**Hand-over after the visit to the maritime training school**

The school wants an unmanned mini submarine, radio controlled. It will explain how submarines dive and steer, and stand on show between runs. It should read at once as a midget submarine: round hull, raised deck, sail with aerial, bow planes, bright yellow. They will take two a year.

**Use**
- Fresh-water pools and a lake basin, down to 3 m.
- Two hours' running on a charge at an average 200 W. Their charging bench is 24 V.
- At least 1.3 m/s on the surface and 0.5 m/s submerged.
- If power or radio fails at any moment, it must come up by itself.
- A helper in the water must be able to stop all drives from outside, without tools.
- Trainees will run it into pool walls and onto the bottom. Propeller and rudder must survive that.

**Handling**
- At most 2.2 m long and 550 mm wide, for their van and doors.
- At most 105 kg without its stand. They lift it with two 30 mm webbing slings to EN 1492-1.
- It needs a stand for show and storage.
- Their radio sets work at 40 MHz with eight channels.
- Their workshop has hand tools, a drill press and a small lathe. Wearing parts should be standard sizes, and charging must not mean taking the batteries out.

**Cost** matters moderately. This is a middle-priced product: they will pay for sound work, but not for show.

**Our side**
We are a small prototype shop for plastics and light metalwork. We have no room for glass laminating, and two boats a year won't pay for steel moulds.

**Design reasoning**

**What 3 m of water asks**

At 3 m the water presses with 0.029 N/mm², and that load shapes most of the boat. The other hard demand is that it rises with everything dead. I can't rely on a pump, a motor or a controller for that, so the boat must be lighter than water at every piston position and every permitted depth.

I measure y aft from the nose, x to port and z up from the hull's axis. The boat is 2,000 mm long and its hull 312 mm in diameter at the fullest.

**One dry hull with a lid, or a tube inside a wet one**

A separate pressure tube in a flooded hull is the usual alternative. Two batteries side by side measure 152 x 167 mm, so the tube needs a bore of over 220 mm. Everything would then sit on a drawer over a metre long, drawn out through one end. I prefer to make the middle of the hull itself dry, between two aluminium bulkheads, with a long clear lid on top. A free-flooding hatch with deck and sail covers the lid. Trainees can then see the works, and reach batteries, tanks and electronics from above.

Laminating is ruled out. Printed rings of 200 mm would need about eight pieces and seven sealed joints round the hull. So the skin is vacuum formed from ABS, 4 mm thick, which needs only wooden moulds. A one-piece trough would lock on its mould: it is 312 mm wide at the axis but only 262 mm at the seam 85 mm higher. Split along the keel, each side shell pulls off sideways.

A long bare tube of this skin buckles at 2,200/(4 x 0.88) x (4/154)³ = 0.011 N/mm², little over 1 m deep. It needs frames. Four routed ABS frames leave no bay longer than 346 mm. The short-tube formula, 2.42 E (t/D)^2.5/(L/D), then gives about 0.11 N/mm², provided that coaming and lid close the tube well and the sheet starts thick enough to keep 4 mm after forming; at 3 mm half is gone. That must be tested. Bow frame, stern frame, nose and tail are sintered nylon, because they combine spigots, ledges and bosses that no sheet gives.

The lid is 8 mm polycarbonate over a clear width of 152 mm. A strip of it sees 0.029 x 152²/8 = 84 N mm per mm, or 8 MPa. I allow three times that beside the 63 mm service port, 24 MPa. Polycarbonate yields at about 60, but whether it crazes in a two-hour run must be tested. Its 36 M5 screws clamp steel sleeves, so the plastic doesn't creep under their preload; a 5 mm cord in a groove 4 mm deep seals it.

**Diving without being able to sink**

A boat trimmed to hover is neutral at the surface. I estimate that hull and lid give 0.4 litres at 3 m, so it would be 0.4 kg heavy there and stay down when the power fails. I therefore keep it 0.7 kg light with its tanks full, about 0.3 kg at 3 m, and drive it under with the planes. It can't hover.

Two piston tanks of 100 mm bore and 190 mm stroke take 1.49 litres each. Empty, they leave about 3.7 kg of lift, enough to bring lid and hatch seam just clear of the water. One tank would need 380 mm of stroke and as much room again for its screw, and couldn't correct the trim. A pump and bag would need valves to hold the water; here the thread and the 30:1 gear motor hold it.

Water pushes on a piston with 0.029 x 7,854 = 230 N. With seal friction I allow 600 N. Through a Tr12x3 screw at 30% efficiency that takes 600 x 3/(2π x 0.3) = 950 N mm at the nut, or 0.32 N m at the pinion after the 3:1 gears. The motor gives 0.45 N m. At 190 rpm a full stroke takes 60 s.

Ballast is 41 kg of mild steel in sixteen blocks, bolted low on two steel rails. Steel needs more room than lead, but we can saw and drill it. The estimated centre of gravity lies 33 mm below the centre of buoyancy. The rails are pinned at one chock and slide on the four frames, since ABS grows far more than steel in the sun. Stainless plates on the lid trim the boat.

**Planes, rudder and their torque**

The bow planes span 462 mm. At the full 550 mm they would lift nearly half as much again, but a knock would act 142 mm from the shaft's bush instead of 98 mm. At 1.5 m/s they make about 17 N; with the centre of pressure 15 mm off the shaft that is 0.25 N m, against a servo of 4.4 N m at stall. A fixed root fills the sloping flank, so that the planes swing clear of the hull.

The stern planes end at a radius of 113 mm, level with the guard ring, so they don't catch walls. The price is pitch stability, which I expect to last only to about 0.7 m/s submerged; the controller must hold the boat below that. The rudder hangs under the tail, always wetted. It makes about 14 N, 16 mm from its stock: 0.2 N m. On the 8 mm stock that bends with 14 x 67 = 940 N mm, or 19 MPa. A skeg 15 mm deeper takes the ground first, but only to 8° nose up: the rudder's trailing corner lies 104 mm further aft.

The stern servos stand dry on the aft bulkhead. Their rods leave through rubber bellows and turn U-shaped yokes that pass round the propeller shaft. Every surface meets a hard stop 2° past its range.

**Propulsion and power**

Drag at 1.5 m/s is about 0.5 x 1,000 x 1.5² x 0.076 x 0.2 = 17 N, or 26 W of towing power. A 150 W motor with a 3:1 gearbox turns a five-blade brass propeller of 149 mm at 1,200 rpm. At 0.7 N m that is 88 W at the shaft, so an efficiency of 30% suffices. Two 608 bearings take the thrust, and two lip seals keep the water out. The guard ring is aluminium tube of 18 mm, in two bent halves, since our rolls take no hoop so tight. The hoop alone leaves the blades open to a helper's hand. They need bars ahead and astern, too close for fingers, and those astern must unscrew to let the propeller through; the thrust they all cost must be tested.

Two 12.8 V, 24 Ah lithium iron phosphate batteries in series hold 614 Wh. Two hours at 200 W take 400 Wh, or 65%. A magnetic key in the sail holds a reed switch, and through it the main relay; pulling its knob cuts every drive. Propeller, tanks and servos have separate fused supplies, so a fouled propeller leaves the tanks working. The leads to motors and servos run through holes in the frames, all to port but the rudder servo's and the drive motor's encoder lead. Sail switch and aerial reach the inside through one plug in the lid, with slack to lift the hatch.

**Building and opening it**

Keelson, frames, chock and rails make a skeleton, and the shells are bonded round it. Coaming, seat rings and sling seats follow. The drive goes in from astern as one unit with its bulkhead, and the tail slides on over the pointed stern rods. Batteries, ballast, tanks and electronics are lowered in from above. To charge, one takes off the hatch with its ten screws and opens the service plug; the lid stays shut. Seals, bearings and screws are standard sizes. Bushes and gears made to drawing would send the school back to us for each one. So one bronze bush of 8 x 12 x 16 mm serves fins, glands and tail, and the tanks take stock module 1 gears, the large one pressed on a turned hub. The hub's seat is 0.04 mm larger than the gear's bore of 24 mm, since at equal sizes the gear could slip under the nut's 950 N mm.

**Check against the brief**

- Size: met, 2,000 mm long and 462 mm wide. The guard ring's move astern will use some of the 200 mm left in length.
- Mass: my first estimate was 82 kg, plus 10 kg for the stand. Ballasted to what the hull displaces, the boat comes to about 91 kg. Met on paper; to be weighed.
- Slings: the fit is met, with lipped seats 32 mm wide. They carry about 380 and 520 N; to be proof-loaded.
- 3 m depth: to be tested, first with 20 kPa of vacuum, which stands for only 2 m, then at the full depth.
- Two hours at 200 W, 24 V: running is met by calculation. Charging takes about 29 V, so the school must confirm that its 24 V bench has a charger for lithium iron phosphate.
- Speeds: to be tested. The bow planes alone push down with only 2.7 N at 0.6 m/s, against 7 N of lift at the surface; the nose-down hull must do the rest. I expect it to dive from 0.6 m/s, which leaves a narrow band below 0.7. If it won't, the bow planes must grow.
- Rising unaided: not yet shown. The 0.3 kg left at 3 m rests on my estimate of the squeeze, and a leak of 0.3 litres would use it up. The squeeze must be measured, and ballast taken out if it is greater. If only the radio fails, the controller must first stop the propeller. At the same rate of squeeze the lift is gone at about 5 m, and there is no drop weight or reserve battery. We must ask the school how deep its basin gets; beyond 3 m the boat needs a drop weight.
- Stop from outside: met, by the key.
- Walls and bottom: not yet met astern, otherwise to be tested. The nose meets a wall ahead, and the skeg takes the ground before the rudder up to 8° nose up; for more it must reach deeper or further aft. Astern, the propeller shaft's end is level with the guard ring, so a flat wall can reach both. The ring and the bars across it must stand further astern than the shaft, by more than they give in a knock; how far has to be worked out.
- Radio: a 40 MHz, eight-channel receiver is fitted; range under water to be tested.
- Stand: met. On a bare floor the boat rolls over, so it may only be set down on its stand. Its 91 kg could still crush a foot, so a notice on either flank beside each sling says this.
- Wearing parts: met. Bearings, seals, bushes and gears are stock sizes. A new gear must be bored and faced, which the school's lathe can do. The tanks' screws and nuts are Tr12x3; a new screw needs its journal turned and cross drilled, a new nut soldering in. The glands are made to drawing, but only hold bush and seals.
- Charging with batteries in place: met, but the hatch must come off.
- Looks: met, with deck, sail, aerial and yellow paint.
- Cost: not costed; parts and hours must be priced before release.

Sea water would need about 2.3 kg more ballast, beyond the 1.6 kg that the trim plates can add.

**Still to be drawn**

The model that follows doesn't have these yet:

- Finger bars and the ring's new place: no release without them.
- A skeg that guards the rudder at steeper angles.

design.py (build123d, millimetres) builds the pieces and their assembly, and ends with product, the parts list, where each made piece names the folder of its shop programs. Its other words: bodies: what moves as one, the first standing still; joins: how the copies of a body hold; joints: a tree, each at 0 in the pose drawn; stops: copies that meet at the end of a range; loops: pins that close a linkage; couples: gears, screws, belts and cables; cables: drawn only; order: each copy with the way it comes from, and how far; show: about six seconds of the product at work; bends: pressed aside as the other moves; yearly: how many are made in a year; spec: the ratings, loads, sizes and flows of such a product; drives: what moves each axis; balances: it walks, flies, swims or balances. Part 1 of 4:

FILE: design.py
"""Unmanned mini submarine. The boat's own frame: y aft from the nose, x to port, z up from the hull's axis."""

import math
from bisect import bisect
from collections import namedtuple
from functools import cache
from statistics import fmean

from build123d import *


UP, DOWN, AFT, FORE, PORT, STARBOARD = (Vector(v) for v in ((0, 0, 1), (0, 0, -1), (0, 1, 0), (0, -1, 0), (1, 0, 0), (-1, 0, 0)))
SIDES = (1, -1)
FAR = 400

AXIS_Z = 450
HULL_ROWS = [(0, 0), (20, 59), (60, 90), (160, 126), (300, 149), (500, 156), (900, 150), (1300, 143), (1550, 127), (1750, 99), (1900, 60), (1955, 26)]  # y, radius
NOSE_Y, FOREDECK_END, AFTDECK_Y, TAIL_Y, TIP_Y, TIP_END = 167, 235, 1600, 1750, 1905, 1955
SEAM_Z, SILL_Z = 85, 110  # underside and top of the coaming
SCRIBE_W, SCRIBE_DEPTH = 1.2, 0.8  # the seam's line runs on round the nose
WALL, BOND, BUTT, FRAME_INSET = 4, 0.2, 0.08, 11.5  # skin, glue line under it and at its edges, inside of bow and stern frame
SPIGOT, LAND, RING_WALL, END_WALL = 18, 30, 18, 6
LAND_YS = (FOREDECK_END + LAND + BOND, AFTDECK_Y - LAND - BOND)
SHEER_W, SHEER_H = 14, 15  # a strip behind each long seam laps shell and coaming
LEDGE_W, LEDGE_T, COAMING_GAP = 20, 6, 1  # the coaming's ends are bonded on ledges, and adhesive fills the gaps
DOWEL_Y, DOWEL_D, DOWEL_L = 905, 6, 12  # locate the coaming by its middle
COVER_Y, COVER_ANGLES, COVER, COVER_OPENING, COVER_R = 1820, (45, 225), (52, 92), (42, 60), 12  # over the swivels of the stern rods
COVER_PITCH, COVER_PLAY, COVER_LEDGE = 76, 0.4, 3
CONE_WALL = 3.8  # of nose cap and tail cone, which leaves them 0.4 of play on their spigots
NOSE_SCREWS, TAIL_SCREWS, RIM = 8, 6, 8  # under the band, and astern
FLOOD_D, FLOOD_YS, AIR_HOLE_D = 20, (100, 130, 1785, 1865), 10  # in the keel; nose and tail drain as the boat is lifted
EYE_Y, EYE_D, EYE_H, EYE_HOLE = 110, 11, 15, 5
SLING_YS, SLING_W, SLING_ARC = (462, 1218), 32, 80  # the boat is lifted in two webbing slings of 30 (EN 1492-1), which lie in seats under the first and fourth frame
SLING_BED, SLING_LIP, SLING_LIP_W, SLING_RAMP = 2, 8, 3, 9
NOTICE_YS, NOTICE_L, NOTICE_H = (385, 1295), 80, 40  # on both flanks, beside each sling

# ---- Hatch, raised deck, sail and seam bands
HATCH_GAP = 1.5
HATCH_Y, HATCH_END, HATCH_Z = FOREDECK_END + HATCH_GAP, 1630, SILL_Z + HATCH_GAP
HATCH_SCREW_YS, HATCH_SCREW_SUNK = (245, 1608), 0.3
CLEAT_SPANS = {"Forward": (4,), "Middle": (8, 11), "Aft": (14,)}  # each side of the hatch is screwed to four cleats; a cleat bridges two lid screws, counted from the bow
CLEAT_W, CLEAT_L, CLEAT_H, CLEAT_BOSS_L, CLEAT_TOE_T, CLEAT_SEAT_H, CLEAT_PLAY = 15, 90, 9, 30, 2.5, 6, 0.4  # the play closes as the bedding gives
BEDDING_W, BEDDING_T, BEDDING_IN, BEDDING_END = 7, 2, 0.8, 1590
DECK_Z, DECK_FOOT_Z = 178, 110
DECK_TOP = [(27, 626), (46, 870), (46, 1130), (30, 1430)]  # half width, y
DECK_FLARE, DECK_BOW, DECK_STERN = 26, 55, 130  # how far sides, front and back run out to the foot
DECK_CORNERS, DECK_EDGE, DECK_BLEND = (16, 1500, 1500, 26), 10, 8
SAIL_ROWS = [(DECK_Z, 812, 371, 84), (181, 819, 361, 80), (188, 824, 354, 78), (357, 830, 338, 80)]  # z, leading edge, chord, thickness
SAIL_TAIL, CAP_T = 5, 3
SAIL_WALL, SAIL_ROOF, SAIL_PILOT_D, SAIL_PILOT_YS = 3, 8, 25, (925, 1020)
CAP_SCREW_X, CAP_SCREW_YS, CAP_NOSE_SCREW_Y, KEY_Y, VENT_Y, AERIAL_Y = 24, (919, 1003), 852, 927, 1008, 1108
AERIAL_D, AERIAL_PATH = 2.5, [(0, 5), (14, 14), (50, 23), (115, 26)]  # aft, up
KEY_D, KEY_L, KEY_MAGNET, REED_D, REED_L, REED_OFF = 10, 20, 6, 6, 25, 11  # magnetic key and its switch
KEY_LEAD_ANGLE, KEY_LEAD_L, KEY_LEAD_R = 15, 2, 0.5  # rounded lead-in for the key's O-ring (ISO 3601-2), sanded smooth; the ring goes in with silicone grease
KEY_PASS_D = 11.2  # the O-ring passes the cap untouched, and the knob covers the hole
KNOB_D, KNOB_H, KNOB_FOOT, WAIST_D, WAIST_L = 13, 10, 1.5, 6, 6  # fingertips hook under the knob's rim
TAPE_T, NOSE_BAND, BAND_W, BAND_H, BAND_END = 0.5, (151, 169), 15, 10, 1665
HATCH_BAND_ROWS = [(HATCH_Y + BAND_W, 13), (1200, 13), (1450, BAND_H), (BEDDING_END, BAND_H)]  # y, height; astern the skin lies flatter, so the tape rises less

# ---- Lid of the dry compartment
LID_HALF, LID_CORNERS = [(84, 260), (100, 400), (100, 600), (84, 1250), (73, 1420), (58, 1520)], (34, 600, 600, 600, 600, 34)
LID_T, LID_PLAY, LID_SCREWS = 8, 0.5, 36
LID_Z = SILL_Z - LID_T
SCREW_LINE, CORD_LINE, FLANGE = 9, 18.5, 24  # from the lid's edge
LID_INSERT_D, LID_INSERT_L = 7, 9.5
SLEEVE_D, SLEEVE_BORE, SLEEVE_PLAY, SLEEVE_FLANGE, SLEEVE_FLANGE_T = 7, 5.2, 1, 14, 1  # each screw, at 1.5 N m, clamps a sleeve on its insert; lid and coaming bear only the cord's push
SLEEVE_TOP = SILL_Z + SLEEVE_FLANGE_T
CORD_D, CORD_GROOVE_W, CORD_GROOVE_DEPTH = 5, 6, 4
VENT_PLUG_Y, PLUG_Y, RELIEF_Y = LID_PORT_YS = 740, SAIL_PILOT_YS[0], 1166  # M12 x 1.5
SERVICE_D, SERVICE_Y, SERVICE_NUT_T = 63, 655, 7  # M63 x 1.5, over the fuses and the charging socket

# ---- Trim plates, on the lid under the hatch. Each stack slides on its studs and takes up to six
TRIM_W, TRIM_L, TRIM_T, TRIM_SLOT, TRIM_STACKS = 80, 150, 3, 110, ((440, 2), (1350, 3))  # y, plates
STUD_PITCH, STUD_L, STUD_BASE_D, STUD_BASE_T, TRIM_NUT_D, TRIM_NUT_T = 40, 25, 30, 1.2, 24, 5

# ---- Bulkheads, frames, rails, ballast and batteries
BULKHEAD_T, BULKHEAD_SCREWS, SEAL_CORD, SEAL_GROOVE_W, SEAL_GROOVE_DEPTH = 8, 12, 3, 4, 2.3
Bulkhead = namedtuple("Bulkhead", "y outward d screw_circle seal opening")
FORE_BULKHEAD = Bulkhead(FOREDECK_END - RING_WALL, FORE, 200, 184, 160, 148)
AFT_BULKHEAD = Bulkhead(AFTDECK_Y + RING_WALL, AFT, 160, 148, 130, 124)
SEAT_T, SEAT_LIP, SEAT_PLAY, SEAT_BOND = 13, 3, 0.1, 0.75  # each bulkhead seals on a turned ring, and is centred by its lip
G14_D, G14_PITCH, PORT_X, PORT_Z = 13.157, 1.337, 35, 35  # G1/4, ISO 228
FRAME_T, FRAME_YS, FRAME_WEB, FRAME_WELL, FRAME_LUG, FRAME_LUG_Z = 12, (479, 773, 1037, 1218), 22, 64, 86, -35
KEELSON_H, ROUTER_R = 12, 3.5
DUCT_X, DUCT_Z, DUCT_D = 106, 52, 26
RAIL_X, RAIL_W, RAIL_T, RAIL_Z, RAIL_ENDS = 35, 50, 10, -107, (310, 1400)
CHOCK_Y, CHOCK_L, CHOCK_PIN_D, CHOCK_WASHER = 905, 90, 18.2, (6.6, 22, 2)  # the rails are fixed here, and slide on the frames as the hull grows with heat
RAIL_SCREW_YS, RAIL_SCREW_X, RAIL_SLIDE, RAIL_SHOULDER, RAIL_HEAD = FRAME_YS[:3], 14, 1.5, (6, 12), (10, 4.5)  # shoulder screws in slots: diameter, length
BLOCK_W, BLOCK_L, BLOCK_H, BLOCK_GAP, BLOCK_PITCH, BLOCK_SINK = 90, 81, 50, 1, 50, 7
# With both tanks full the boat is level and still 0.7 kg light in fresh water, 0.3 kg at its depth of 3 m: it dives on its planes, and rises by itself when the power fails.
# With them empty it has 3.7 kg of lift, and hatch seam and lid stand out of the water.
BLOCK_YS, LOW_BLOCK_YS, LOW_BLOCK_H = (641, 724, 822, 988, 1086), (528, 1169), 35
STERN_BLOCK_Y, STERN_BLOCK_W, STERN_BLOCK_L, STERN_BLOCK_H = 1330, 70, 110, 40
BATTERY_W, BATTERY_L, BATTERY_H, BATTERY_R = 76, 181, 167, 6  # lithium iron phosphate, which gives off no gas in use: 12.8 V 24 Ah
BATTERY_Y, BATTERY_GAP = 378, 36  # both stand in the bow, either side of lead screw and guide rod; each slides into the gap and lifts straight out
POST_D, POST_H, POST_THREAD, POST_NOTCH, LUG_T, POST_FUSE = 12, 3, 9, 24, 1, (12, 24, 22)
POST_X, POST_Y, POST_Z = (POST_NOTCH - BATTERY_W) / 2, (BATTERY_L - POST_NOTCH) / 2, BATTERY_H - 9  # M5, inboard, under the lid's opening
DIVIDER_L, DIVIDER_RIM, DIVIDER_PLAY, PEG_D, PEG_PITCH = 124, 22, 0.1, 10, 60
SHEET, BEND_R = 3, 3
CRADLE_W, CRADLE_LIP, CRADLE_PITCH, STRAP_W, STRAP_T, STRAP_PITCH = 130, 25, 110, 25, 1.5, 90

# ---- Bow planes
PLANE_Y, PLANE_RANGE = 535, 25
PLANE_ROWS = [(112, 475, 151, 25), (231, 516, 100, 18)]  # x, leading edge, chord, thickness
PLANE_TAIL, PLANE_TIP = 3, 4
ROOT_X, ROOT_GAP = 151, 1  # a fixed root lets the plane swing clear of the flank
BOW_SHAFT_D, BOW_SHAFT_X, FLAT, PLANE_SCREW_XS = 7.96, 200, 0.8, (168, 190)  # 8 e8, cold drawn
PRINTED_BORE, BOW_FLAT_X = 8.25, 162  # the bore of planes and fins has the flat of its shaft
RUN_OUT_R, SHAFT_LEAD = 10, (0.9, 2.5)  # the shaft's flats and ends rise gently, so that they pass the seals
GLAND_D, GLAND_X, GLAND_NECK, GLAND_SEALS = 16, 72, 18, (6, 12)  # O-rings 7.5 x 2, in the neck outboard of the bush
GLAND_PLAY = 0.6  # crank and collar are each set on a shim, since the glands come inboard with depth and cold

# ---- Servos and their links
CRANK_R, CRANK_T, CRANK_HUB, CRANK_TIP, CRANK_EYE = 25, 8, 20, 10, 5
STOP_OVER, STOP_PIN_D, STOP_PIN_L = 2, 5, 20  # every surface meets a stop so many degrees past its range
STERN_HORN_R, SERVO_PLATE_W, SERVO_PLATE_T, SERVO_PLATE_TOE, SERVO_PLATE_PITCH = 20, 28, 10, 20, 16
SERVO_L, SERVO_W, SERVO_BELOW, SERVO_ABOVE, SERVO_OFF, SERVO_EAR, SERVO_HOLES = 40, 20, 27, 10, 10, 2.5, (48, 10)  # standard servo
HORN_Z, EYE_T, EYE_L, ROD_Z = 17, 5.6, 20, 20  # over the servo's ears
BRACKET_W, BRACKET_TOE, BRACKET_REACH, BRACKET_FOOT, BRACKET_HOLES = 50, 24, 50, 27, (17, 19)
ROD_D, ROD_START, ROD_THREAD, ROD_OVER, SWIVEL_D, SWIVEL_H, SWIVEL_Z, SWIVEL_PLAY = 4, 10, 12, 5, 10, 12, 4, 0.1
STERN_ROD_OVER, ROD_POINT, SWIVEL_MOUTH = 40, (1.2, 4), 7  # the stern rods find their swivels before the tail reaches its spigot
SPIGOT_D, SPIGOT_BORE, SPIGOT_L, BELLOWS_L, BELLOWS_NECK, CLAMP_W = 15, 12, 12, 64, 7, 6

# ---- Tail fins: two short planes, and one rudder behind a skeg under the tail
# Planes so short keep the pitch steady only to about 0.7 m/s, so the controller holds the boat below that under water.
STERN_Y, RUDDER_Y, STERN_RANGE, RUDDER_RANGE = 1792, 1832, 25, 30
STERN_ROWS, RUDDER_ROWS = [(60, 24, 84, 18), (113, 16, 62, 14)], [(50, 26, 104, 18), (205, 22, 96, 14)]  # radius, nose ahead of the stock, chord, thickness
FIN_GAP, FIN_TAIL = 2, 2
STOCK_D, STOCK_L, RUDDER_STOCK_L, PIVOT_L, STOCK_FLAT, STOCK_STARTS = BOW_SHAFT_D, 92, 170, 66, 16, (16, 10)
YOKE_T, YOKE_HALF, YOKE_SLOT, YOKE_BACK, YOKE_BRIDGE, YOKE_SCREW_Z = 20, 26, 10, 7.5, (12, 17), 21
BUSH_BORE, BUSH_D, BUSH_L, BUSH_PITCH, BUSH_GLUE, BOSS_DS = 8.03, 12, 16, 34, 0.3, (20, 30)  # one stock bush for fins, glands and tail; each fin's boss takes two, bonded in on a mandrel
BUSH_R = YOKE_HALF + 0.2  # set on a shim as the bushes are bonded in
BOSS_R = BUSH_R + 1
LUG_XS, LUG_HALF, LUG_H, LUG_BASE = (4, 13), 25, 11, 10  # the yokes' stops
SKEG_ROWS = [(85, 1615, 187, 22), (220, 1700, 102, 14)]  # radius, leading edge, chord, thickness; it takes the ground, and steadies the course
SKEG_FOOT_W, SKEG_FOOT_T, SKEG_FOOT_YS, SKEG_SCREW_YS, SKEG_SCREW_ANGLE = 64, 6, (1612, TAIL_Y - FIN_GAP), (1670, 1726), 11

# ---- Guard ring. The rolls take no hoop so tight, so it is two bent halves
RING_Y, RING_R, RING_TUBE, RING_TUBE_WALL = 1991, 104, 18, 2
STRUT_D, STRUT_ANGLES, STRUT_RAKE = 10, (60, 180, 300), 38
TIP_PILOT, TIP_PILOT_L, TIP_SCREW_R, TIP_SCREW_ANGLES = 80, 10, 47, (25, 155, 205, 335)

# ---- Propeller drive. The motor sheds its heat through mount and bulkhead into the water
SHAFT_D, SHAFT_Y, SHAFT_END, SHAFT_FLAT = 8, AFT_BULKHEAD.y - 18, 2000, 13
MOTOR_D, GEARBOX_L, MOTOR_L, MOTOR_PILOT, MOTOR_SHAFT = 52, 42, 98, 32, (12, 23)
MOUNT_L, MOUNT_BORE, MOUNT_FLOOR, DRIVE_CIRCLE = 44, 28, 10, 40
COUPLING_D, COUPLING_L, COUPLING_Y, COUPLING_SCREWS = 25, 30, AFT_BULKHEAD.y - 35, (6, 24)
HOUSING_PILOT, HOUSING_FLANGE, HOUSING_FLANGE_T, HOUSING_BARREL, HOUSING_L = 28, 56, 8, 30, 37
HOUSING_PILOT_L, MOUNT_LIP_PLAY = BULKHEAD_T - 1, 0.4  # both stop short, so that the screws clamp the thinnest plate
BONDED_WASHER = (4.1, 7.2, 1)  # under the screws that pass the bulkhead
BEARING_D, BEARING_W, BEARING_Z, LIP_SEAL_ZS, HOUSING_SEAL = 22, 7, -3, (17, 29), 47  # 608 bearings, seals 8 x 22 x 7, O-ring 47 x 2
PROP_Y, HUB_D, HUB_L, BLADES, PITCH, PIN_D, PIN_Z = 1959, 24, 28, 5, 130, 3, 3
BLADE_ROWS = [(10, 4.5, 8), (25, 12, 5), (42, 20, 3.6), (58, 22, 2.8), (69, 16, 2.2), (74.5, 6, 1.8)]  # radius, half width, height of the section
BLADE_EDGE, BLADE_ROOT = 1.3, 1
TAIL_SEAT_L = 24

# ---- Piston tanks; z runs from the wet cap toward the drive, y is up
TANK_Y, TANK_GAP, BORE, TUBE_D, STROKE = 905, 80, 100, 110, 190
CAP_W, CAP_D, WET_T, WET_SPIGOT, DRIVE_T, DRIVE_SPIGOT, TIE, PISTON_T = 112, 140, 14, 12, 16, 10, 45, 24
PISTON_Z = WET_T + WET_SPIGOT + STROKE / 2
DRIVE_Z = WET_T + WET_SPIGOT + STROKE + PISTON_T + DRIVE_SPIGOT
DRIVE_FACE = DRIVE_Z + DRIVE_T
PISTON_GROOVES, PISTON_CORD, CAP_GROOVE = [(94, 3.5, 4.7), (94, 15.8, 4.7)], 3.5, (95.2, 18, 4)  # diameter, from, width
SCREW_D, SCREW_PITCH, SCREW_L, SCREW_JOURNAL, NUT_D, NUT_L = 12, 3, 220, (8, 18), 18, 24  # Tr12x3
PISTON_BOSS_D, PISTON_BOSS_L, PISTON_PIN_L = 30, 9, 28
GUIDE_D, GUIDE_L, GUIDE_THREAD, GUIDE_FLAT, GUIDE_DROP = 8, 214, 16, 0.5, 38
MAGNET_D, MAGNET_T, MAGNET_OFF = 12, 4, 27
WHEEL_BEARING, WHEEL_SEAT, WHEEL_PRESS = (25, 47, 12), 24, 0.04  # 6005; the stock gear is bored to 24, and the hub's seat is so much larger, which carries the torque
MODULE, WHEEL_TEETH, PINION_TEETH, BACKLASH, WHEEL_Z, WHEEL_T, PINION_T, PINION_HUB = 1, 54, 18, 0.08, 5, 8, 9, 7
GEAR_CENTRES = MODULE * (WHEEL_TEETH + PINION_TEETH) / 2
SPACER_L, PLATE_W, GEAR_MOTOR_D, GEAR_MOTOR_L, GEAR_MOTOR_HOLES = 20, 106, 37, 72, 28
TIE_L, TIE_IN = 290, 9  # the spacers are the tie rods' nuts, so the motor plate comes off a closed tank
PLATE_Z = DRIVE_FACE + SHEET + SPACER_L
SADDLE_TOP, SADDLE_FLANGE, SADDLE_HOLE, SADDLE_WINDOW = 64, 24, 14, 42
END_SENSOR_ZS, ELBOW_Z, HOSE_ANGLE, HOSE_BORE, HOSE_D = (50, 238), 20, 135, 9, 13

# ---- Electronics tray
TRAY_W, TRAY_L, TRAY_T, SPACER_H = 112, 630, 3, 6
TRAY_Z = SADDLE_TOP + TRAY_T
BOARD_Y, BOARD_W, BOARD_L, BOARD_T, BOARD_RIM, SOCKET_PITCH = 1044, 90, 150, 1.6, 4, 14.5
SOCKETS = {1: ("fore full", "fore empty", "bow servo", "fore tank", "12 V", "6 V", "throttle", "plane servo", "aft tank"),  # port edge, from forward
           -1: ("depth", "fore leak", "attitude", "aft empty", "aft full", "aft leak", "speed", "rudder servo", "receiver")}
Module = namedtuple("Module", "x y w l h")
FUSE, RELAY, BUS = Module(12, SERVICE_Y, 34, 50, 20), Module(30, 722, 28, 28, 26), Module(0, 780, 40, 24, 16)
TANK_CONVERTER, SERVO_CONVERTER = Module(29, 900, 44, 46, 22), Module(-28, 815, 44, 36, 22)
SPEED_CONTROLLER, RECEIVER = Module(26, 1158, 44, 44, 22), Module(-28, 1158, 30, 44, 16)
CHARGE_SOCKET = Module(-20, SERVICE_Y, 12, 20, 20)
MODULES = (FUSE, RELAY, BUS, TANK_CONVERTER, SERVO_CONVERTER, SPEED_CONTROLLER, RECEIVER, CHARGE_SOCKET)
ATTITUDE_W, ATTITUDE_H, ATTITUDE_Z = 22, 8, 50  # on the forward bulkhead, where magnets and motors don't reach its compass
EAR_L, EAR_T, PROBE_YS = 10, 2, (450, 1238)

STAND_W, STAND_H, STAND_YS, PLY, PAD_T, STAND_SCREW_ZS = 380, 350, (510, 1390), 18, 5, (50, 175, 300)

COARSE = {3: 0.5, 4: 0.7, 5: 0.8, 6: 1, 8: 1.25}
Hole = namedtuple("Hole", "at along d depth thread pitch sink ream")


def hole(at, along, d, depth, thread=0, pitch=0, sink=0, ream=False):
    """A hole drilled from a point; with thread, it is tapped so deep, and d is the thread's size."""
    return Hole(Vector(at), Vector(along).normalized(), d, depth, thread, pitch or (COARSE[d] if thread else 0), sink, ream)


def place(at, z, x=None):
    return Location(Plane(Vector(at), x_dir=x, z_dir=z))


def seat(h, lift=0):
    """Where a screw or insert stands in a hole, lifted by what it clamps."""
    return place(h.at - h.along * lift, -h.along)


def point(frame, *at):
    return (frame * Pos(*at)).position


def way(frame, *direction):
    return point(frame, *direction) - frame.position


def polar(r, angle, z=0):
    return Vector(r * math.cos(math.radians(angle)), r * math.sin(math.radians(angle)), z)


def radial(angle):
    """Outward from the hull's axis, so many degrees from the top toward port."""
    return Vector(math.sin(math.radians(angle)), 0, math.cos(math.radians(angle)))


def block(x, y, z):
    (x0, x1), (y0, y1), (z0, z1) = sorted(x), sorted(y), sorted(z)
    return Solid.make_box(x1 - x0, y1 - y0, z1 - z0, Plane((x0, y0, z0)))


def slab(y0, y1, z0=-FAR, z1=FAR):
    return block((-FAR, FAR), (y0, y1), (z0, z1))


def rod(at, along, d, length):
    return Solid.make_cylinder(d / 2, length, Plane(Vector(at), z_dir=along))


def drill(holes, above=1):
    """Cuts holes out of the part being built."""
    tools = []
    for h in holes:
        steps = [(h.sink / 2, -above), (h.sink / 2, 0), (h.d / 2, (h.sink - h.d) / 2)] if h.sink else [(h.d / 2, -above)]
        steps += [(h.d / 2, h.thread), ((h.d - h.pitch) / 2, h.thread), ((h.d - h.pitch) / 2, h.depth)] if 0 < h.thread < h.depth else [(h.d / 2, h.depth)]
        outline = Face(Wire.make_polygon([(r, 0, z) for r, z in [(0, -above), *steps, (0, h.depth)]]))
        tools.append(place(h.at, h.along) * Rot(0, 0, 30) * Solid.revolve(outline, 360, Axis.Z))
    add(tools, mode=Mode.SUBTRACT)


# ---- The hull's form

@cache
def hull_line(inset=0):
    """The meridian in the XY plane, inset from the skin."""
    line = Edge.make_spline([Vector(r, y) for y, r in HULL_ROWS], [Vector(1, 0), polar(1, 130)], scale=False)
    if not inset:
        return line
    spots = [(k / 60) ** 1.5 for k in range(61)]
    ways = [line.tangent_at(t) for t in spots]
    return Edge.make_spline([line.position_at(t) + Vector(-w.Y, w.X) * inset for t, w in zip(spots, ways)], [ways[0], ways[-1]], scale=False)


@cache
def hull_table(inset):
    return [tuple(p)[1::-1] for p in hull_line(inset).positions([k / 1000 for k in range(1001)])]


def hull_r(y, inset=0):
    table = hull_table(inset)
    k = min(bisect(table, (y,)), len(table) - 1)
    (y0, r0), (y1, r1) = table[k - 1], table[k]
    return r0 + (r1 - r0) * (y - y0) / (y1 - y0)


def hull_x(y, z, inset=0):
    return math.sqrt(hull_r(y, inset) ** 2 - z * z)


def skin_hole(y, angle, d, depth, below=0, **more):
    """A hole square to the skin, begun so far below it."""
    normal = (radial(angle) + FORE * (hull_r(y + 1) - hull_r(y - 1)) / 2).normalized()
    return hole(radial(angle) * hull_r(y) + AFT * y - normal * below, -normal, d, depth, **more)


@cache
def hull_body(inset=0):
    """The hull from the nose spigot to the tail spigot, solid."""
    first, last, count = NOSE_Y - 2 * SPIGOT, TAIL_Y + 2 * SPIGOT, 24
    stations = [first + (last - first) * k / (count - 1) for k in range(count)]
    return Solid.make_loft([Wire.make_circle(hull_r(y, inset), Plane((0, y, 0), DOWN, AFT)) for y in stations])


@cache
def hull_end(y0, y1, inset=0):
    """The nose or the tail, solid."""
    line = hull_line(inset)
    with BuildPart() as body:
        with BuildSketch():
            with BuildLine():
                add(line)
                Polyline(line @ 1, (0, (line @ 1).Y), line @ 0)
            make_face()
            with Locations((0, y0)):
                Rectangle(FAR, y1 - y0, align=Align.MIN, mode=Mode.INTERSECT)
        revolve(axis=Axis.Y)
    return body.part.rotate(Axis.Y, 100)


def rounded(half, radii):
    """An outline from the corners of its port half."""
    corners = list(half) + [(-x, y) for x, y in half[::-1]]
    with BuildSketch() as sketch:
        Polygon(*corners, align=None)
        for corner, radius in zip(corners, radii + radii[::-1]):
            fillet(sketch.vertices().sort_by_distance((*corner, 0))[0], radius)
    return sketch.sketch


def foil(chord, thick, tail):
    """A NACA four-digit section along X from its nose, with a blunt trailing edge."""
    spots = [(k / 12) ** 2 for k in range(13)]
    side = [(chord * u, 5 * (thick - 0.3 * tail) * (0.2969 * u**0.5 - 0.126 * u - 0.3516 * u**2 + 0.2843 * u**3 - 0.1036 * u**4) + u * tail / 2) for u in spots]
    outline = Edge.make_spline([Vector(u, v) for u, v in side[::-1]] + [Vector(u, -v) for u, v in side[1:]], parameters=list(range(25)))
    return Face(Wire([outline, Edge.make_line(outline @ 1, outline @ 0)]))


@cache
def lid_outline(inset=0):
    with BuildSketch() as sketch:
        add(rounded(LID_HALF, LID_CORNERS))
        if inset:
            offset(amount=-inset)
    return sketch.sketch.face()


@cache
def lid_screw_spots():
    line = lid_outline(SCREW_LINE).outer_wire()
    bow = line.param_at_point((0, LID_HALF[0][1] + SCREW_LINE, 0))
    return [line.position_at((bow + k / LID_SCREWS) % 1) for k in range(LID_SCREWS)]


# ---- Where the units stand in the boat

BOAT = Pos(0, 0, AXIS_Z)
TANKS = [place((0, TANK_Y + w.Y * TANK_GAP / 2, 0), w, UP.cross(w)) for w in (FORE, AFT)]
SADDLES = [tank * end for tank in TANKS for end in (Rot(0, 180, 0), Pos(0, 0, DRIVE_FACE))]
ELBOWS = [tank * Pos(0, 0, -ELBOW_Z) * Rot(0, 0, 90 - HOSE_ANGLE) for tank in TANKS]
TIES = [(x * TIE, y * TIE) for y in SIDES for x in SIDES]
HOUSING = place((0, AFT_BULKHEAD.y + BULKHEAD_T, 0), AFT, UP)
MOUNT = place((0, AFT_BULKHEAD.y - MOUNT_L, 0), AFT, UP)
TIP = place((0, TIP_Y, 0), AFT, UP)
DEPTH_SENSOR = place((-PORT_X, FORE_BULKHEAD.y, PORT_Z), AFT)
ATTITUDE = place((0, FORE_BULKHEAD.y, ATTITUDE_Z), AFT, UP)
BLOCKS, LOW_BLOCKS, STERN_BLOCKS = ([Pos(0, y, RAIL_Z) * Rot(0, 0, 90 - 90 * s) for y in ys for s in SIDES] for ys in (BLOCK_YS, LOW_BLOCK_YS, [STERN_BLOCK_Y]))
CRADLE = Pos(0, BATTERY_Y, RAIL_Z)
BATTERIES = [CRADLE * Rot(0, 0, 90 - 90 * s) * Pos((BATTERY_GAP + BATTERY_W) / 2, 0, SHEET) for s in SIDES]
COVERS = [Rot(0, angle, 0) for angle in COVER_ANGLES]
FINS = [place((0, STERN_Y, 0), w, AFT) for w in (PORT, STARBOARD)] + [place((0, RUDDER_Y, 0), w, AFT) for w in (UP, DOWN)]

# A link: the crank's pivot in the rod's plane, the way of its arm, the rod's way and length, the servo's horn, the way of its shaft, of its bracket's foot and of the swivel's head.
# The stern servos stand on the aft bulkhead, and come out astern with the drive.
Link = namedtuple("Link", "pivot arm rod length horn shaft foot head")
ROD_OFF, STERN_SERVO_Y = YOKE_HALF + SWIVEL_PLAY + SWIVEL_Z, AFT_BULKHEAD.y - BRACKET_REACH
CRANK_X = GLAND_X - GLAND_PLAY - CRANK_T
LINKS = [Link(Vector(CRANK_X - SWIVEL_PLAY - SWIVEL_Z, PLANE_Y, SEAM_Z), FORE, UP, SEAM_Z, FORE * CRANK_R, STARBOARD, FORE, STARBOARD),
         Link(Vector(ROD_OFF, STERN_Y, 0), UP, AFT, STERN_Y - STERN_SERVO_Y, DOWN * STERN_HORN_R, PORT, AFT, PORT),
         Link(Vector(0, RUDDER_Y, -ROD_OFF), STARBOARD, AFT, RUDDER_Y - STERN_SERVO_Y, PORT * STERN_HORN_R, DOWN, AFT, DOWN)]
EYES = [place(k.pivot + k.arm * CRANK_R - k.rod * k.length, k.shaft, k.rod) for k in LINKS]
SERVOS = [place(eye.position - k.horn - k.shaft * ROD_Z, k.shaft, k.foot) for eye, k in zip(EYES, LINKS)]
HORNS = [place(s.position, k.shaft, k.horn) for s, k in zip(SERVOS, LINKS)]
SWIVELS = [place(k.pivot + k.arm * CRANK_R - k.head * SWIVEL_Z, k.head, k.rod) for k in LINKS]
YOKES = [place(k.pivot - k.head * ROD_OFF, k.head, k.arm) for k in LINKS[1:]]
CRANK = place((CRANK_X, PLANE_Y, SEAM_Z), PORT, FORE)
SPIGOTS = [place((e.position.X, HOUSING.position.Y, e.position.Z), AFT, k.head) for e, k in zip(EYES[1:], LINKS[1:])]


def bulkhead_frame(b):
    return place((0, b.y, 0), b.outward, UP)


def local(frame, spot):
    return (frame.inverse() * Pos(spot)).position


def sheer_x(y):
    """The inner edge of the port sheer strip."""
    return hull_x(y, SEAM_Z, WALL + BOND) - SHEER_W


def cleat_frame(span, side):
    """Midway between two lid screws, on their sleeves, with X outboard."""
    a, b = (Vector(side * p.X, p.Y, SLEEVE_TOP) for p in lid_screw_spots()[span:span + 2])
    return place((a + b) / 2, UP, (b - a).cross(UP) * side)


def cleat_thread(kind):
    """Square to the inside of the hatch, in the middle of the cleat's slope."""
    z, middles = SLEEVE_TOP + CLEAT_SEAT_H, [cleat_frame(span, 1).position for span in CLEAT_SPANS[kind]]
    x = fmean(hull_x(p.Y, z, WALL + CLEAT_PLAY) for p in middles)
    slope = round(math.degrees(math.atan2(x, z)))
    return hole((round(x - fmean(p.X for p in middles), 1), 0, CLEAT_SEAT_H), -radial(slope), 4, CLEAT_H + 1, CLEAT_H + 1)


CLEATS = {kind: [cleat_frame(span, s) for span in spans for s in SIDES] for kind, spans in CLEAT_SPANS.items()}



NOSE_HOLES = [skin_hole(NOSE_Y - RIM, 360 * (k + 0.5) / NOSE_SCREWS, 4.5, WALL + 1, 0.2, sink=9) for k in range(NOSE_SCREWS)]
TAIL_HOLES = [skin_hole(TAIL_Y + RIM + 1, 360 * (k + 0.5) / TAIL_SCREWS, 4.5, WALL + 1, 0.2, sink=9) for k in range(TAIL_SCREWS)]
HATCH_HOLES = [skin_hole(y, 0, 4.5, WALL + 1, sink=9) for y in HATCH_SCREW_YS]
HATCH_SIDE_HOLES = [hole(point(c * seat(cleat_thread(kind)), 0, 0, CLEAT_PLAY + WALL - HATCH_SCREW_SUNK), way(c, *cleat_thread(kind).along), 4.5, WALL + 1, sink=9) for kind, cleats in CLEATS.items() for c in cleats]  # in the band
CLEAT_HOLES = [hole((0, s * round(lid_outline(SCREW_LINE).outer_wire().length / LID_SCREWS, 1) / 2, CLEAT_TOE_T), DOWN, 5.5, CLEAT_TOE_T) for s in SIDES]
COVER_HOLES = [skin_hole(COVER_Y + s * COVER_PITCH / 2, 0, 4.5, WALL + 1, 0.2, sink=9) for s in SIDES]
COVER_SCREW_HOLES = [h._replace(at=point(cover, *h.at), along=way(cover, *h.along)) for cover in COVERS for h in COVER_HOLES]
SKEG_SHELL_HOLES = [[skin_hole(y, 180 - s * SKEG_SCREW_ANGLE, 4.5, WALL + 1) for y in SKEG_SCREW_YS] for s in SIDES]
SKEG_HOLES = [h._replace(at=h.at - h.along * SKEG_FOOT_T, depth=SKEG_FOOT_T + 1, sink=9) for holes in SKEG_SHELL_HOLES for h in holes]
DOWEL_HOLES = [hole((s * (sheer_x(DOWEL_Y) + SHEER_W / 2), DOWEL_Y, SEAM_Z), DOWN, DOWEL_D + 0.1, DOWEL_L / 2) for s in SIDES]
COAMING_DOWEL_HOLES = [h._replace(along=UP, depth=h.depth + 1) for h in DOWEL_HOLES]
EYE_HOLE_IN_NOSE = skin_hole(EYE_Y, 0, 7, 14, 0.3)
FLOOD_HOLES = [skin_hole(y, 180, FLOOD_D, 2 * WALL) for y in FLOOD_YS]
INLET_HOLES = [hole(e.position + way(e, 1, 0, 0) * hull_r(e.position.Y), way(e, -1, 0, 0), 12.5, WALL + 2) for e in ELBOWS]
GLAND_NOTCHES = [hole((s * ROOT_X, PLANE_Y, SEAM_Z), (-s, 0, 0), GLAND_D, ROOT_X - GLAND_X) for s in SIDES]
SAIL_PILOT_HOLES = [hole((0, y, DECK_Z), DOWN, SAIL_PILOT_D, WALL + 8) for y in SAIL_PILOT_YS]
SAIL_TOP = SAIL_ROWS[-1][0]
CAP_HOLES = [hole((x, y, SAIL_TOP + CAP_T), DOWN, 3.4, CAP_T + 1, sink=6.8) for x, y in [(s * CAP_SCREW_X, y) for y in CAP_SCREW_YS for s in SIDES] + [(0, CAP_NOSE_SCREW_Y)]]
LID_INSERT_HOLES = [hole(p + UP * LID_Z, DOWN, LID_INSERT_D, LID_INSERT_L + 3) for p in lid_screw_spots()]
LID_HOLES = [hole(h.at + UP * LID_T, DOWN, SLEEVE_D + SLEEVE_PLAY, LID_T) for h in LID_INSERT_HOLES]
LID_PORTS = [hole((0, y, SILL_Z), DOWN, 12.2, LID_T) for y in LID_PORT_YS]
SERVICE_PORT = hole((0, SERVICE_Y, SILL_Z), DOWN, SERVICE_D + 0.3, LID_T)
SERVO_HOLE_LIST = [hole((SERVO_OFF + x * SERVO_HOLES[0] / 2, y * SERVO_HOLES[1] / 2, 0), DOWN, 3, SHEET, SHEET) for x in SIDES for y in SIDES]
SERVO_PLATE_HOLES = [h._replace(depth=SERVO_PLATE_T, thread=SERVO_PLATE_T) for h in SERVO_HOLE_LIST]
SERVO_PLATE_THREADS = [hole((BRACKET_REACH, s * SERVO_PLATE_PITCH / 2, -SERVO_PLATE_T / 2), STARBOARD, 4, 12, 9) for s in SIDES]
SERVO_PLATE_SEATS = [s * seat(h, BULKHEAD_T) for s in SERVOS[1:] for h in SERVO_PLATE_THREADS]
FOOT_HOLES = [hole(point(SERVOS[0], BRACKET_REACH, s * BRACKET_HOLES[0], -BRACKET_HOLES[1]), FORE, 5, FRAME_T) for s in SIDES]
FRAME_HOLES = [[hole((s * RAIL_X + t * RAIL_SCREW_X, y, RAIL_Z - RAIL_T), DOWN, 6, 11) for s in SIDES for t in SIDES if y in RAIL_SCREW_YS] for y in FRAME_YS]
CHOCK_HOLES = [hole((s * RAIL_X, CHOCK_Y, RAIL_Z - 0.5), DOWN, 7, 12) for s in SIDES]
CRADLE_HOLES = [hole((x * RAIL_X, y * CRADLE_PITCH / 2, SHEET), DOWN, 3.4, SHEET, sink=6.8) for y in SIDES for x in SIDES]
PEG_HOLES = [hole((0, s * PEG_PITCH / 2, SHEET), DOWN, PEG_D + 0.5, SHEET) for s in SIDES]
SADDLE_FOOT_SPOTS = [(s * RAIL_X, RAIL_Z + SHEET, SHEET + SADDLE_HOLE) for s in SIDES]
SADDLE_TOP_HOLES = [hole((s * RAIL_X, SADDLE_TOP, -SADDLE_HOLE), FORE, 3, SHEET, SHEET) for s in SIDES]
RAIL_HOLES = ([hole((0, CHOCK_Y, 0), DOWN, CHOCK_PIN_D + 0.3, RAIL_T)]
              + [hole((0, y + s * BLOCK_PITCH / 2, 0), DOWN, 6, RAIL_T, RAIL_T) for y in (*BLOCK_YS, *LOW_BLOCK_YS, STERN_BLOCK_Y) for s in SIDES]
              + [hole((0, point(s, *SADDLE_FOOT_SPOTS[0]).Y, 0), DOWN, 5, RAIL_T, RAIL_T) for s in SADDLES]
              + [hole((0, BATTERY_Y + s * CRADLE_PITCH / 2, 0), DOWN, 3, RAIL_T, RAIL_T) for s in SIDES])
MODULE_HOLES = [hole((m.x, m.y + s * (m.l + EAR_L) / 2, TRAY_Z), DOWN, 3, TRAY_T, TRAY_T) for m in MODULES for s in SIDES]
BOARD_HOLES = [hole((x * (BOARD_W / 2 - BOARD_RIM), BOARD_Y + y * (BOARD_L / 2 - BOARD_RIM), TRAY_Z), DOWN, 3, TRAY_T, TRAY_T) for x in SIDES for y in SIDES]
TRAY_SPOTS = [point(s, *h.at) + UP * TRAY_T for s in SADDLES for h in SADDLE_TOP_HOLES]
TIP_HOLES = [hole(polar(TIP_SCREW_R, a), UP, 4, 11, 8) for a in TIP_SCREW_ANGLES]
RING_DRAIN = hole((0, RING_R, RING_TUBE / 2), DOWN, 3, RING_TUBE_WALL + 1)  # vents the welds
MOUNT_THREADS = [hole(polar(DRIVE_CIRCLE / 2, 30 + 90 * k, MOUNT_L), DOWN, 4, 14, 11) for k in range(4)]
MOUNT_HOLES = [hole(polar(DRIVE_CIRCLE / 2, 60 + 90 * k, MOUNT_L), DOWN, 5.5, MOUNT_L) for k in range(4)]
MOUNT_COUNTERBORES = [h._replace(d=9, depth=MOUNT_L - MOUNT_FLOOR) for h in MOUNT_HOLES]
MOUNT_KEY_HOLES = [hole((MOTOR_D / 2, 0, COUPLING_Y + z - MOUNT.position.Y), STARBOARD, 6, MOTOR_D / 2 - 8) for z in COUPLING_SCREWS]
HOUSING_HOLES = [hole((h.at.X, h.at.Y, 0), UP, 4.5, HOUSING_FLANGE_T) for h in MOUNT_THREADS]
PIN_HOLE = hole((0, SHAFT_D / 2, PROP_Y + PIN_Z - SHAFT_Y), FORE, PIN_D, SHAFT_D, ream=True)
PLANE_INSERT_HOLES = [hole((x, 0, -BOW_SHAFT_D / 2 - 6), UP, 5, 7) for x in PLANE_SCREW_XS]
STOP_PIN_ANGLE = PLANE_RANGE + STOP_OVER + math.degrees(math.asin(STOP_PIN_D / 2 / CRANK_R))
STOP_PIN_SPOTS = [polar(CRANK_R, a) for a in (STOP_PIN_ANGLE, 180 - STOP_PIN_ANGLE)]  # the pins reach under the coaming, and meet it
CRANK_HOLES = [hole(p + UP * CRANK_T, DOWN, d, CRANK_T, ream=True) for p, d in ((Vector(), 8), (PORT * CRANK_R, CRANK_EYE), *[(p, STOP_PIN_D) for p in STOP_PIN_SPOTS])]
CRANK_THREAD = hole((0, -CRANK_HUB / 2, CRANK_T / 2), AFT, 4, CRANK_HUB / 2 - 1, CRANK_HUB / 2 - 1)
YOKE_BORES = [hole((0, 0, YOKE_HALF), DOWN, 8, 2 * YOKE_HALF, ream=True), hole((CRANK_R, 0, YOKE_HALF), DOWN, CRANK_EYE, CRANK_T, ream=True)]
YOKE_THREADS = [hole((0, YOKE_T / 2, s * YOKE_SCREW_Z), FORE, 4, YOKE_T, YOKE_T) for s in SIDES]
SWIVEL_HOLES = [hole((s * SWIVEL_D / 2, 0, SWIVEL_Z), STARBOARD * s, ROD_D + 0.1, SWIVEL_D / 2 + 1, sink=SWIVEL_MOUTH) for s in SIDES]
SWIVEL_THREAD = hole((0, 0, SWIVEL_H), DOWN, 4, 9, 7.6)
EYE_CROSS_HOLE = hole((EYE_D / 2, 0, EYE_H - EYE_D / 2 - 0.5), STARBOARD, EYE_HOLE, EYE_D)
WET_PORT = hole((0, 0, 0), UP, G14_D, WET_T + WET_SPIGOT, 14, G14_PITCH)
PISTON_SOCKET = hole((0, 0, PISTON_T + PISTON_BOSS_L), DOWN, SCREW_JOURNAL[0], SCREW_JOURNAL[1] + 1)
PISTON_PIN_HOLE = hole((PISTON_BOSS_D / 2, 0, PISTON_T + 4), STARBOARD, PIN_D, PISTON_BOSS_D)
GUIDE_HOLE = hole((0, -GUIDE_DROP, PISTON_T), DOWN, GUIDE_D, 20, GUIDE_THREAD + 2)
MAGNET_POCKET = hole((MAGNET_OFF, MAGNET_OFF, PISTON_T), DOWN, MAGNET_D + 0.2, MAGNET_T)
MAGNET_THREAD = hole(MAGNET_POCKET.at + DOWN * MAGNET_T, DOWN, 3, 12, 10)
DRIVE_CAP_HOLES = [hole((0, -GUIDE_DROP, DRIVE_T), DOWN, GUIDE_D + 0.2, DRIVE_T + DRIVE_SPIGOT), hole((MAGNET_OFF, -MAGNET_OFF, DRIVE_T), DOWN, 8, DRIVE_T + DRIVE_SPIGOT)]
PINION_THREAD = hole((7, 0, PINION_T + PINION_HUB / 2), STARBOARD, 3, 6, 6)
GEAR_MOTOR_SPOTS = [polar(GEAR_MOTOR_HOLES / 2, 45 + 90 * k) for k in range(4)]
STAND_HOLES = [hole((s * (STAND_W - PLY) / 2, z, PLY), DOWN, 4.5, PLY, sink=8.2) for s in SIDES for z in STAND_SCREW_ZS]
STAND_SIDE_L = STAND_YS[1] - STAND_YS[0] - PLY
STAND_PILOTS = [hole((s * STAND_SIDE_L / 2, z, PLY / 2), (-s, 0, 0), 2.8, 34) for s in SIDES for z in STAND_SCREW_ZS]


def under(holes, depth=7.5):
    """Holes for the M4 inserts under screws in the skin."""
    return [hole(h.at + h.along * WALL, h.along, 5, depth) for h in holes]


def shell_holes(side):
    return [INLET_HOLES[side < 0], GLAND_NOTCHES[side < 0], *SKEG_SHELL_HOLES[side < 0]]


def seat_holes(b):
    """Blind, so that no water passes."""
    return [hole(polar(b.screw_circle / 2, 360 * k / BULKHEAD_SCREWS), DOWN, 5, 11, 9.5) for k in range(BULKHEAD_SCREWS)]


def bulkhead_holes(b):
    """Drilled from the dry face."""
    holes = [hole(h.at, UP, 5.5, BULKHEAD_T) for h in seat_holes(b)]
    if b is FORE_BULKHEAD:
        return holes + [hole(local(bulkhead_frame(b), DEPTH_SENSOR.position), UP, G14_D, BULKHEAD_T, BULKHEAD_T, G14_PITCH)]
    holes += [h._replace(depth=BULKHEAD_T) for h in HOUSING_HOLES] + [hole(local(HOUSING, s.position), UP, 4.5, BULKHEAD_T) for s in SERVO_PLATE_SEATS]
    return holes + [hole(local(HOUSING, s.position), UP, SPIGOT_D, BULKHEAD_T, ream=True) for s in SPIGOTS]


def block_holes(height):
    return [hole((RAIL_X, s * BLOCK_PITCH / 2, height), DOWN, 6.6, height) for s in SIDES]


def block_counterbores(height):
    return [h._replace(d=11, depth=BLOCK_SINK) for h in block_holes(height)]


def tie_holes(depth):
    return [hole((x, y, 0), UP, 5.5, depth) for x, y in TIES]


MOTOR_PLATE_HOLES = [h._replace(d=5.1) for h in tie_holes(SHEET)]  # close, so that the plate goes back in the same mesh


# ---- Turned pieces: (diameter, z) along the outside and the bore, grooves as (diameter, from, width), threads as (size, from, to)

Turned = namedtuple("Turned", "outside bore grooves bore_grooves threads", defaults=((), (), (), ()))


def steps(*rows, edge=0.5, bore=False):
    """A profile from rows (diameter, from, to), with its standing edges chamfered."""
    s, points = -1 if bore else 1, []
    for k, (d, z0, z1) in enumerate(rows):
        before, after = (0 <= j < len(rows) and s * rows[j][0] > s * d for j in (k - 1, k + 1))
        points += [(d, z0)] if before else [(d - 2 * s * edge, z0), (d, z0 + edge)]
        points += [(d, z1)] if after else [(d, z1 - edge), (d - 2 * s * edge, z1)]
    return points


def seat_ring_blank(b):
    return Turned(steps((b.d + 2 * SEAT_LIP, -SEAT_T, SEAT_LIP)), steps((b.opening, -SEAT_T, 0), (b.d, 0, SEAT_LIP), bore=True))


GLAND_L, PLUG_D = ROOT_X - GLAND_X, BORE - 0.4
GLAND_BUSH_Z = GLAND_L - GLAND_NECK - BUSH_L
SHAFT_L, SHAFT_THREAD_Z = SHAFT_END - SHAFT_Y, PROP_Y + HUB_L - 1 - SHAFT_Y
CLIP_ZS = [HOUSING.position.Y + BEARING_Z - SHAFT_Y + z for z in (-0.75, 2 * BEARING_W)]  # DIN 6799, 6
WHEEL_FACE, HUB_BOTTOM = WHEEL_Z + WHEEL_T, -DRIVE_T
TIP_L = TIP_END - TIP_Y
TOWING_EYE = Turned([(5, -10), (6, -9.5), (6, 0), (13, 0), (14, 0.5), (14, 2), (EYE_D, 3.5), (EYE_D, EYE_H - EYE_D / 2), (2, EYE_H - 0.1, EYE_D / 2)], grooves=[(4.6, -2, 2)], threads=[(6, -10, -2)])
LID_SLEEVE = Turned(steps((SLEEVE_D, -LID_T, 0), (SLEEVE_FLANGE, 0, SLEEVE_FLANGE_T), edge=0.2),  # faced to the thickness that the lid's plate really has
                    [(SLEEVE_BORE + 0.2, -LID_T), (SLEEVE_BORE, 0.1 - LID_T), (SLEEVE_BORE, SLEEVE_FLANGE_T - 0.3), (SLEEVE_BORE + 0.6, SLEEVE_FLANGE_T)])
KEY = Turned(steps((KEY_D - 0.5, -KEY_L, 0), (KNOB_D, 0, KNOB_H)), grooves=[(7.6, -8, 2), (WAIST_D, KNOB_FOOT, WAIST_L)])
KEY_POCKET = hole((0, 0, -KEY_L), UP, KEY_MAGNET + 0.1, KEY_MAGNET)
GLAND = Turned(steps((GLAND_D - 0.1, 0, GLAND_L)), [(BUSH_D + 1, 0), (BUSH_D + 0.3, 0.35), (BUSH_D + 0.3, GLAND_BUSH_Z), (BUSH_D, GLAND_BUSH_Z), (BUSH_D, GLAND_L - GLAND_NECK), (8.2, GLAND_L - GLAND_NECK), (8.2, GLAND_L - 0.5), (9, GLAND_L)], bore_grooves=[(11.2, GLAND_L - z - 1.3, 2.6) for z in GLAND_SEALS])

SHAFT_NOSE = [(BOW_SHAFT_D, BOW_SHAFT_X - SHAFT_LEAD[1]), (BOW_SHAFT_D - 2 * SHAFT_LEAD[0], BOW_SHAFT_X)]
BOW_SHAFT = Turned([(d, -z) for d, z in SHAFT_NOSE[::-1]] + SHAFT_NOSE)
STOCK, RUDDER_STOCK, RUDDER_PIVOT = (Turned(steps((STOCK_D, 0, length))) for length in (STOCK_L, RUDDER_STOCK_L, PIVOT_L))
SWIVEL = Turned(steps((CRANK_EYE - 0.05, -CRANK_T - 2.5, 0), (SWIVEL_D, 0, SWIVEL_H), edge=0.3), grooves=[(4, -CRANK_T - 0.95, 0.75)])  # DIN 6799, 4
BOW_ROD = Turned(steps((ROD_D, 0, LINKS[0].length - ROD_START + ROD_OVER), edge=0.4), threads=[(ROD_D, 0, ROD_THREAD)])
STERN_ROD_L = LINKS[2].length - ROD_START + STERN_ROD_OVER
STERN_ROD = BOW_ROD._replace(outside=BOW_ROD.outside[:2] + [(ROD_D, STERN_ROD_L - ROD_POINT[1]), (ROD_POINT[0], STERN_ROD_L)])
BELLOWS_SPIGOT = Turned(steps((SPIGOT_D - 0.05, -BULKHEAD_T, 0), (SPIGOT_D + 3, 0, 2), (SPIGOT_D, 2, SPIGOT_L), edge=0.3), steps((SPIGOT_BORE, -BULKHEAD_T, SPIGOT_L), edge=0.3, bore=True))
PROPELLER_SHAFT = Turned(steps((SHAFT_D, 0, SHAFT_THREAD_Z), (6, SHAFT_THREAD_Z, SHAFT_L), edge=0.6), grooves=[(6, z, 0.75) for z in CLIP_ZS] + [(4.6, SHAFT_THREAD_Z, 2)], threads=[(6, SHAFT_THREAD_Z + 2, SHAFT_L)])
SHAFT_HOUSING = Turned(steps((HOUSING_PILOT - 0.04, -HOUSING_PILOT_L, 0), (HOUSING_FLANGE, 0, HOUSING_FLANGE_T), (HOUSING_BARREL, HOUSING_FLANGE_T, HOUSING_L)),
                       steps((BEARING_D, -HOUSING_PILOT_L, BEARING_Z + 2 * BEARING_W), (18, BEARING_Z + 2 * BEARING_W, LIP_SEAL_ZS[0]), (BEARING_D, LIP_SEAL_ZS[0], HOUSING_L), bore=True))
HOUSING_GROOVE = (HOUSING_SEAL + 2, 2.5, 1.55)  # middle, width, depth
MOUNT_LIP = BULKHEAD_T + BEARING_Z - MOUNT_LIP_PLAY
MOTOR_MOUNT = Turned(steps((MOTOR_D, 0, MOUNT_L), (BEARING_D - 0.04, MOUNT_L, MOUNT_L + MOUNT_LIP), edge=0.3),
                     steps((MOTOR_PILOT, 0, 3), (MOUNT_BORE, 3, MOUNT_L - 3), (18, MOUNT_L - 3, MOUNT_L + MOUNT_LIP), edge=0.3, bore=True))
TAIL_TIP = Turned([(TIP_PILOT - 1.4, -TIP_PILOT_L), (TIP_PILOT - 0.4, 0.5 - TIP_PILOT_L), (TIP_PILOT - 0.4, 0), (round(2 * hull_r(TIP_Y)), 0), (2 * HULL_ROWS[-1][1], TIP_L, 200)],
                  [(70, -TIP_PILOT_L), (70, 8), (40, TIP_L - TAIL_SEAT_L), (BUSH_D, TIP_L - TAIL_SEAT_L), (BUSH_D, TIP_L - 0.5), (BUSH_D + 1, TIP_L)])
WET_CAP = Turned(steps((CAP_D, 0, WET_T), (PLUG_D, WET_T, WET_T + WET_SPIGOT), edge=1), grooves=[CAP_GROOVE])
DRIVE_CAP = Turned(steps((PLUG_D, -DRIVE_SPIGOT, 0), (CAP_D, 0, DRIVE_T), edge=1), steps((SADDLE_WINDOW, -DRIVE_SPIGOT, DRIVE_T - WHEEL_BEARING[2]), (WHEEL_BEARING[1] - 0.08, DRIVE_T - WHEEL_BEARING[2], DRIVE_T), bore=True))
PISTON = Turned(steps((PLUG_D, 0, PISTON_T), (PISTON_BOSS_D, PISTON_T, PISTON_T + PISTON_BOSS_L), edge=1), grooves=PISTON_GROOVES)
TUBE_L = DRIVE_Z - WET_T
TANK_TUBE = Turned([(TUBE_D, 0), (TUBE_D, TUBE_L)], [(BORE + 2, 0), (BORE, 3), (BORE, TUBE_L - 3), (BORE + 2, TUBE_L)])  # bored to 100 H9 and polished, with lead-ins for the seals
NUT_WHEEL = Turned(steps((MODULE * (WHEEL_TEETH + 2), WHEEL_Z, WHEEL_FACE), edge=0.3), steps((WHEEL_SEAT, WHEEL_Z, WHEEL_FACE), bore=True))
WHEEL_HUB = Turned(steps((WHEEL_BEARING[0], HUB_BOTTOM, 0), (30, 0, WHEEL_Z), (WHEEL_SEAT + WHEEL_PRESS, WHEEL_Z, WHEEL_FACE), edge=0.3),
                   steps((NUT_D + 0.1, HUB_BOTTOM, HUB_BOTTOM + NUT_L), (SCREW_D + 1, HUB_BOTTOM + NUT_L, WHEEL_FACE), bore=True), grooves=[(23.9, -WHEEL_BEARING[2] - 1.3, 1.3)])  # DIN 471, 25
PINION = Turned(steps((MODULE * (PINION_TEETH + 2), 0, PINION_T), (14, PINION_T, PINION_T + PINION_HUB), edge=0.3), steps((6, 0, PINION_T + PINION_HUB), edge=0.3, bore=True))
GUIDE_ROD = Turned(steps((GUIDE_D, -GUIDE_THREAD, GUIDE_L), edge=0.8), threads=[(GUIDE_D, -GUIDE_THREAD, 0)])


def turned(piece):
    """The blank of a turned piece, about Z. A third number in a point is the radius of the arc that leads to it."""
    bore = [(d / 2, z) for d, z in piece.bore] or [(0, piece.outside[0][1]), (0, piece.outside[-1][1])]
    with BuildPart() as part:
        with BuildSketch(Plane.XZ):
            with BuildLine():
                for a, b in zip(piece.outside, piece.outside[1:]):
                    ends = (a[0] / 2, a[1]), (b[0] / 2, b[1])
                    RadiusArc(*ends, -b[2]) if len(b) > 2 else Line(*ends)
                Polyline((piece.outside[0][0] / 2, piece.outside[0][1]), *bore, (piece.outside[-1][0] / 2, piece.outside[-1][1]))
            make_face()
            for align, grooves in ((Align.MIN, piece.grooves), (Align.MAX, piece.bore_grooves)):
                for d, z, width in grooves:
                    with Locations((d / 2, z)):
                        Rectangle(FAR if align == Align.MIN else d / 2, width, align=(align, Align.MIN), mode=Mode.SUBTRACT)
        revolve(axis=Axis.Z)
    return part.part


def gear_outline(teeth):
    """Involute teeth of 20 degrees, one of them on +X."""
    pitch_r = MODULE * teeth / 2
    base_r, root_r, tip_r = pitch_r * math.cos(math.radians(20)), pitch_r - 1.25 * MODULE, pitch_r + MODULE + 0.05
    involute = lambda r: math.tan(a := math.acos(min(base_r / r, 1))) - a
    half = lambda r: math.degrees((math.pi * MODULE / 2 - BACKLASH) / 2 / pitch_r + involute(pitch_r) - involute(r))
    start = max(base_r, root_r)
    radii = [start, (start + tip_r) / 2, tip_r]
    tooth = [Edge.make_three_point_arc(*[polar(r, s * half(r)) for r in radii]) for s in SIDES]
    tooth += [Edge.make_line(polar(root_r, s * half(start)), polar(start, s * half(start))) for s in SIDES if start > root_r]
    tooth += [Edge.make_line(polar(tip_r, -half(tip_r)), polar(tip_r, half(tip_r))), Edge.make_line(polar(root_r, half(start)), polar(root_r, 360 / teeth - half(start)))]
    return Face(Wire([edge.rotate(Axis.Z, 360 * k / teeth) for k in range(teeth) for edge in tooth]))


def bent(path, width, plane):
    """A strip of sheet along a middle line with bent corners, on a plane."""
    with BuildPart() as part:
        with BuildSketch(plane):
            with BuildLine():
                FilletPolyline(*path, radius=BEND_R + SHEET / 2)
                offset(amount=SHEET / 2, side=Side.BOTH, kind=Kind.ARC)
            make_face()
            for (x0, y0), (x1, y1) in (path[:2], path[:-3:-1]):
                with Locations(Pos(x0, y0) * Rot(0, 0, math.degrees(math.atan2(y0 - y1, x0 - x1)))):
                    Rectangle(SHEET, 2 * SHEET, align=(Align.MIN, Align.CENTER), mode=Mode.SUBTRACT)
        extrude(amount=width / 2, both=True)
    return part.part


# ---- Hull

def make_port_shell():
    return shell(1)


def make_starboard_shell():
    return shell(-1)


def shell(side):
    with BuildPart() as part:
        add(hull_body())
        add(block((side * BUTT, side * FAR), (NOSE_Y + BUTT, TAIL_Y - BUTT), (-FAR, SEAM_Z - BUTT)), mode=Mode.INTERSECT)
        add(hull_body(WALL), mode=Mode.SUBTRACT)
        drill(shell_holes(side))
    return part.part


def make_port_sheer_strip():
    return sheer_strip(1)


def make_starboard_sheer_strip():
    return sheer_strip(-1)


def sheer_strip(side):
    y0, y1 = LAND_YS
    stations = [y0 + (y1 - y0) * k / 40 for k in range(41)]
    with BuildPart() as part:
        with BuildSketch(Plane.XY.offset(SEAM_Z - SHEER_H)):
            with BuildLine():
                inner = Spline(*[(side * sheer_x(y), y) for y in stations])
                Polyline(inner @ 0, (side * FAR, y0), (side * FAR, y1), inner @ 1)
            make_face()
        extrude(amount=SHEER_H, dir=UP)
        add(hull_body(WALL + BOND), mode=Mode.INTERSECT)
        drill([GLAND_NOTCHES[side < 0], DOWEL_HOLES[side < 0]])
    return part.part
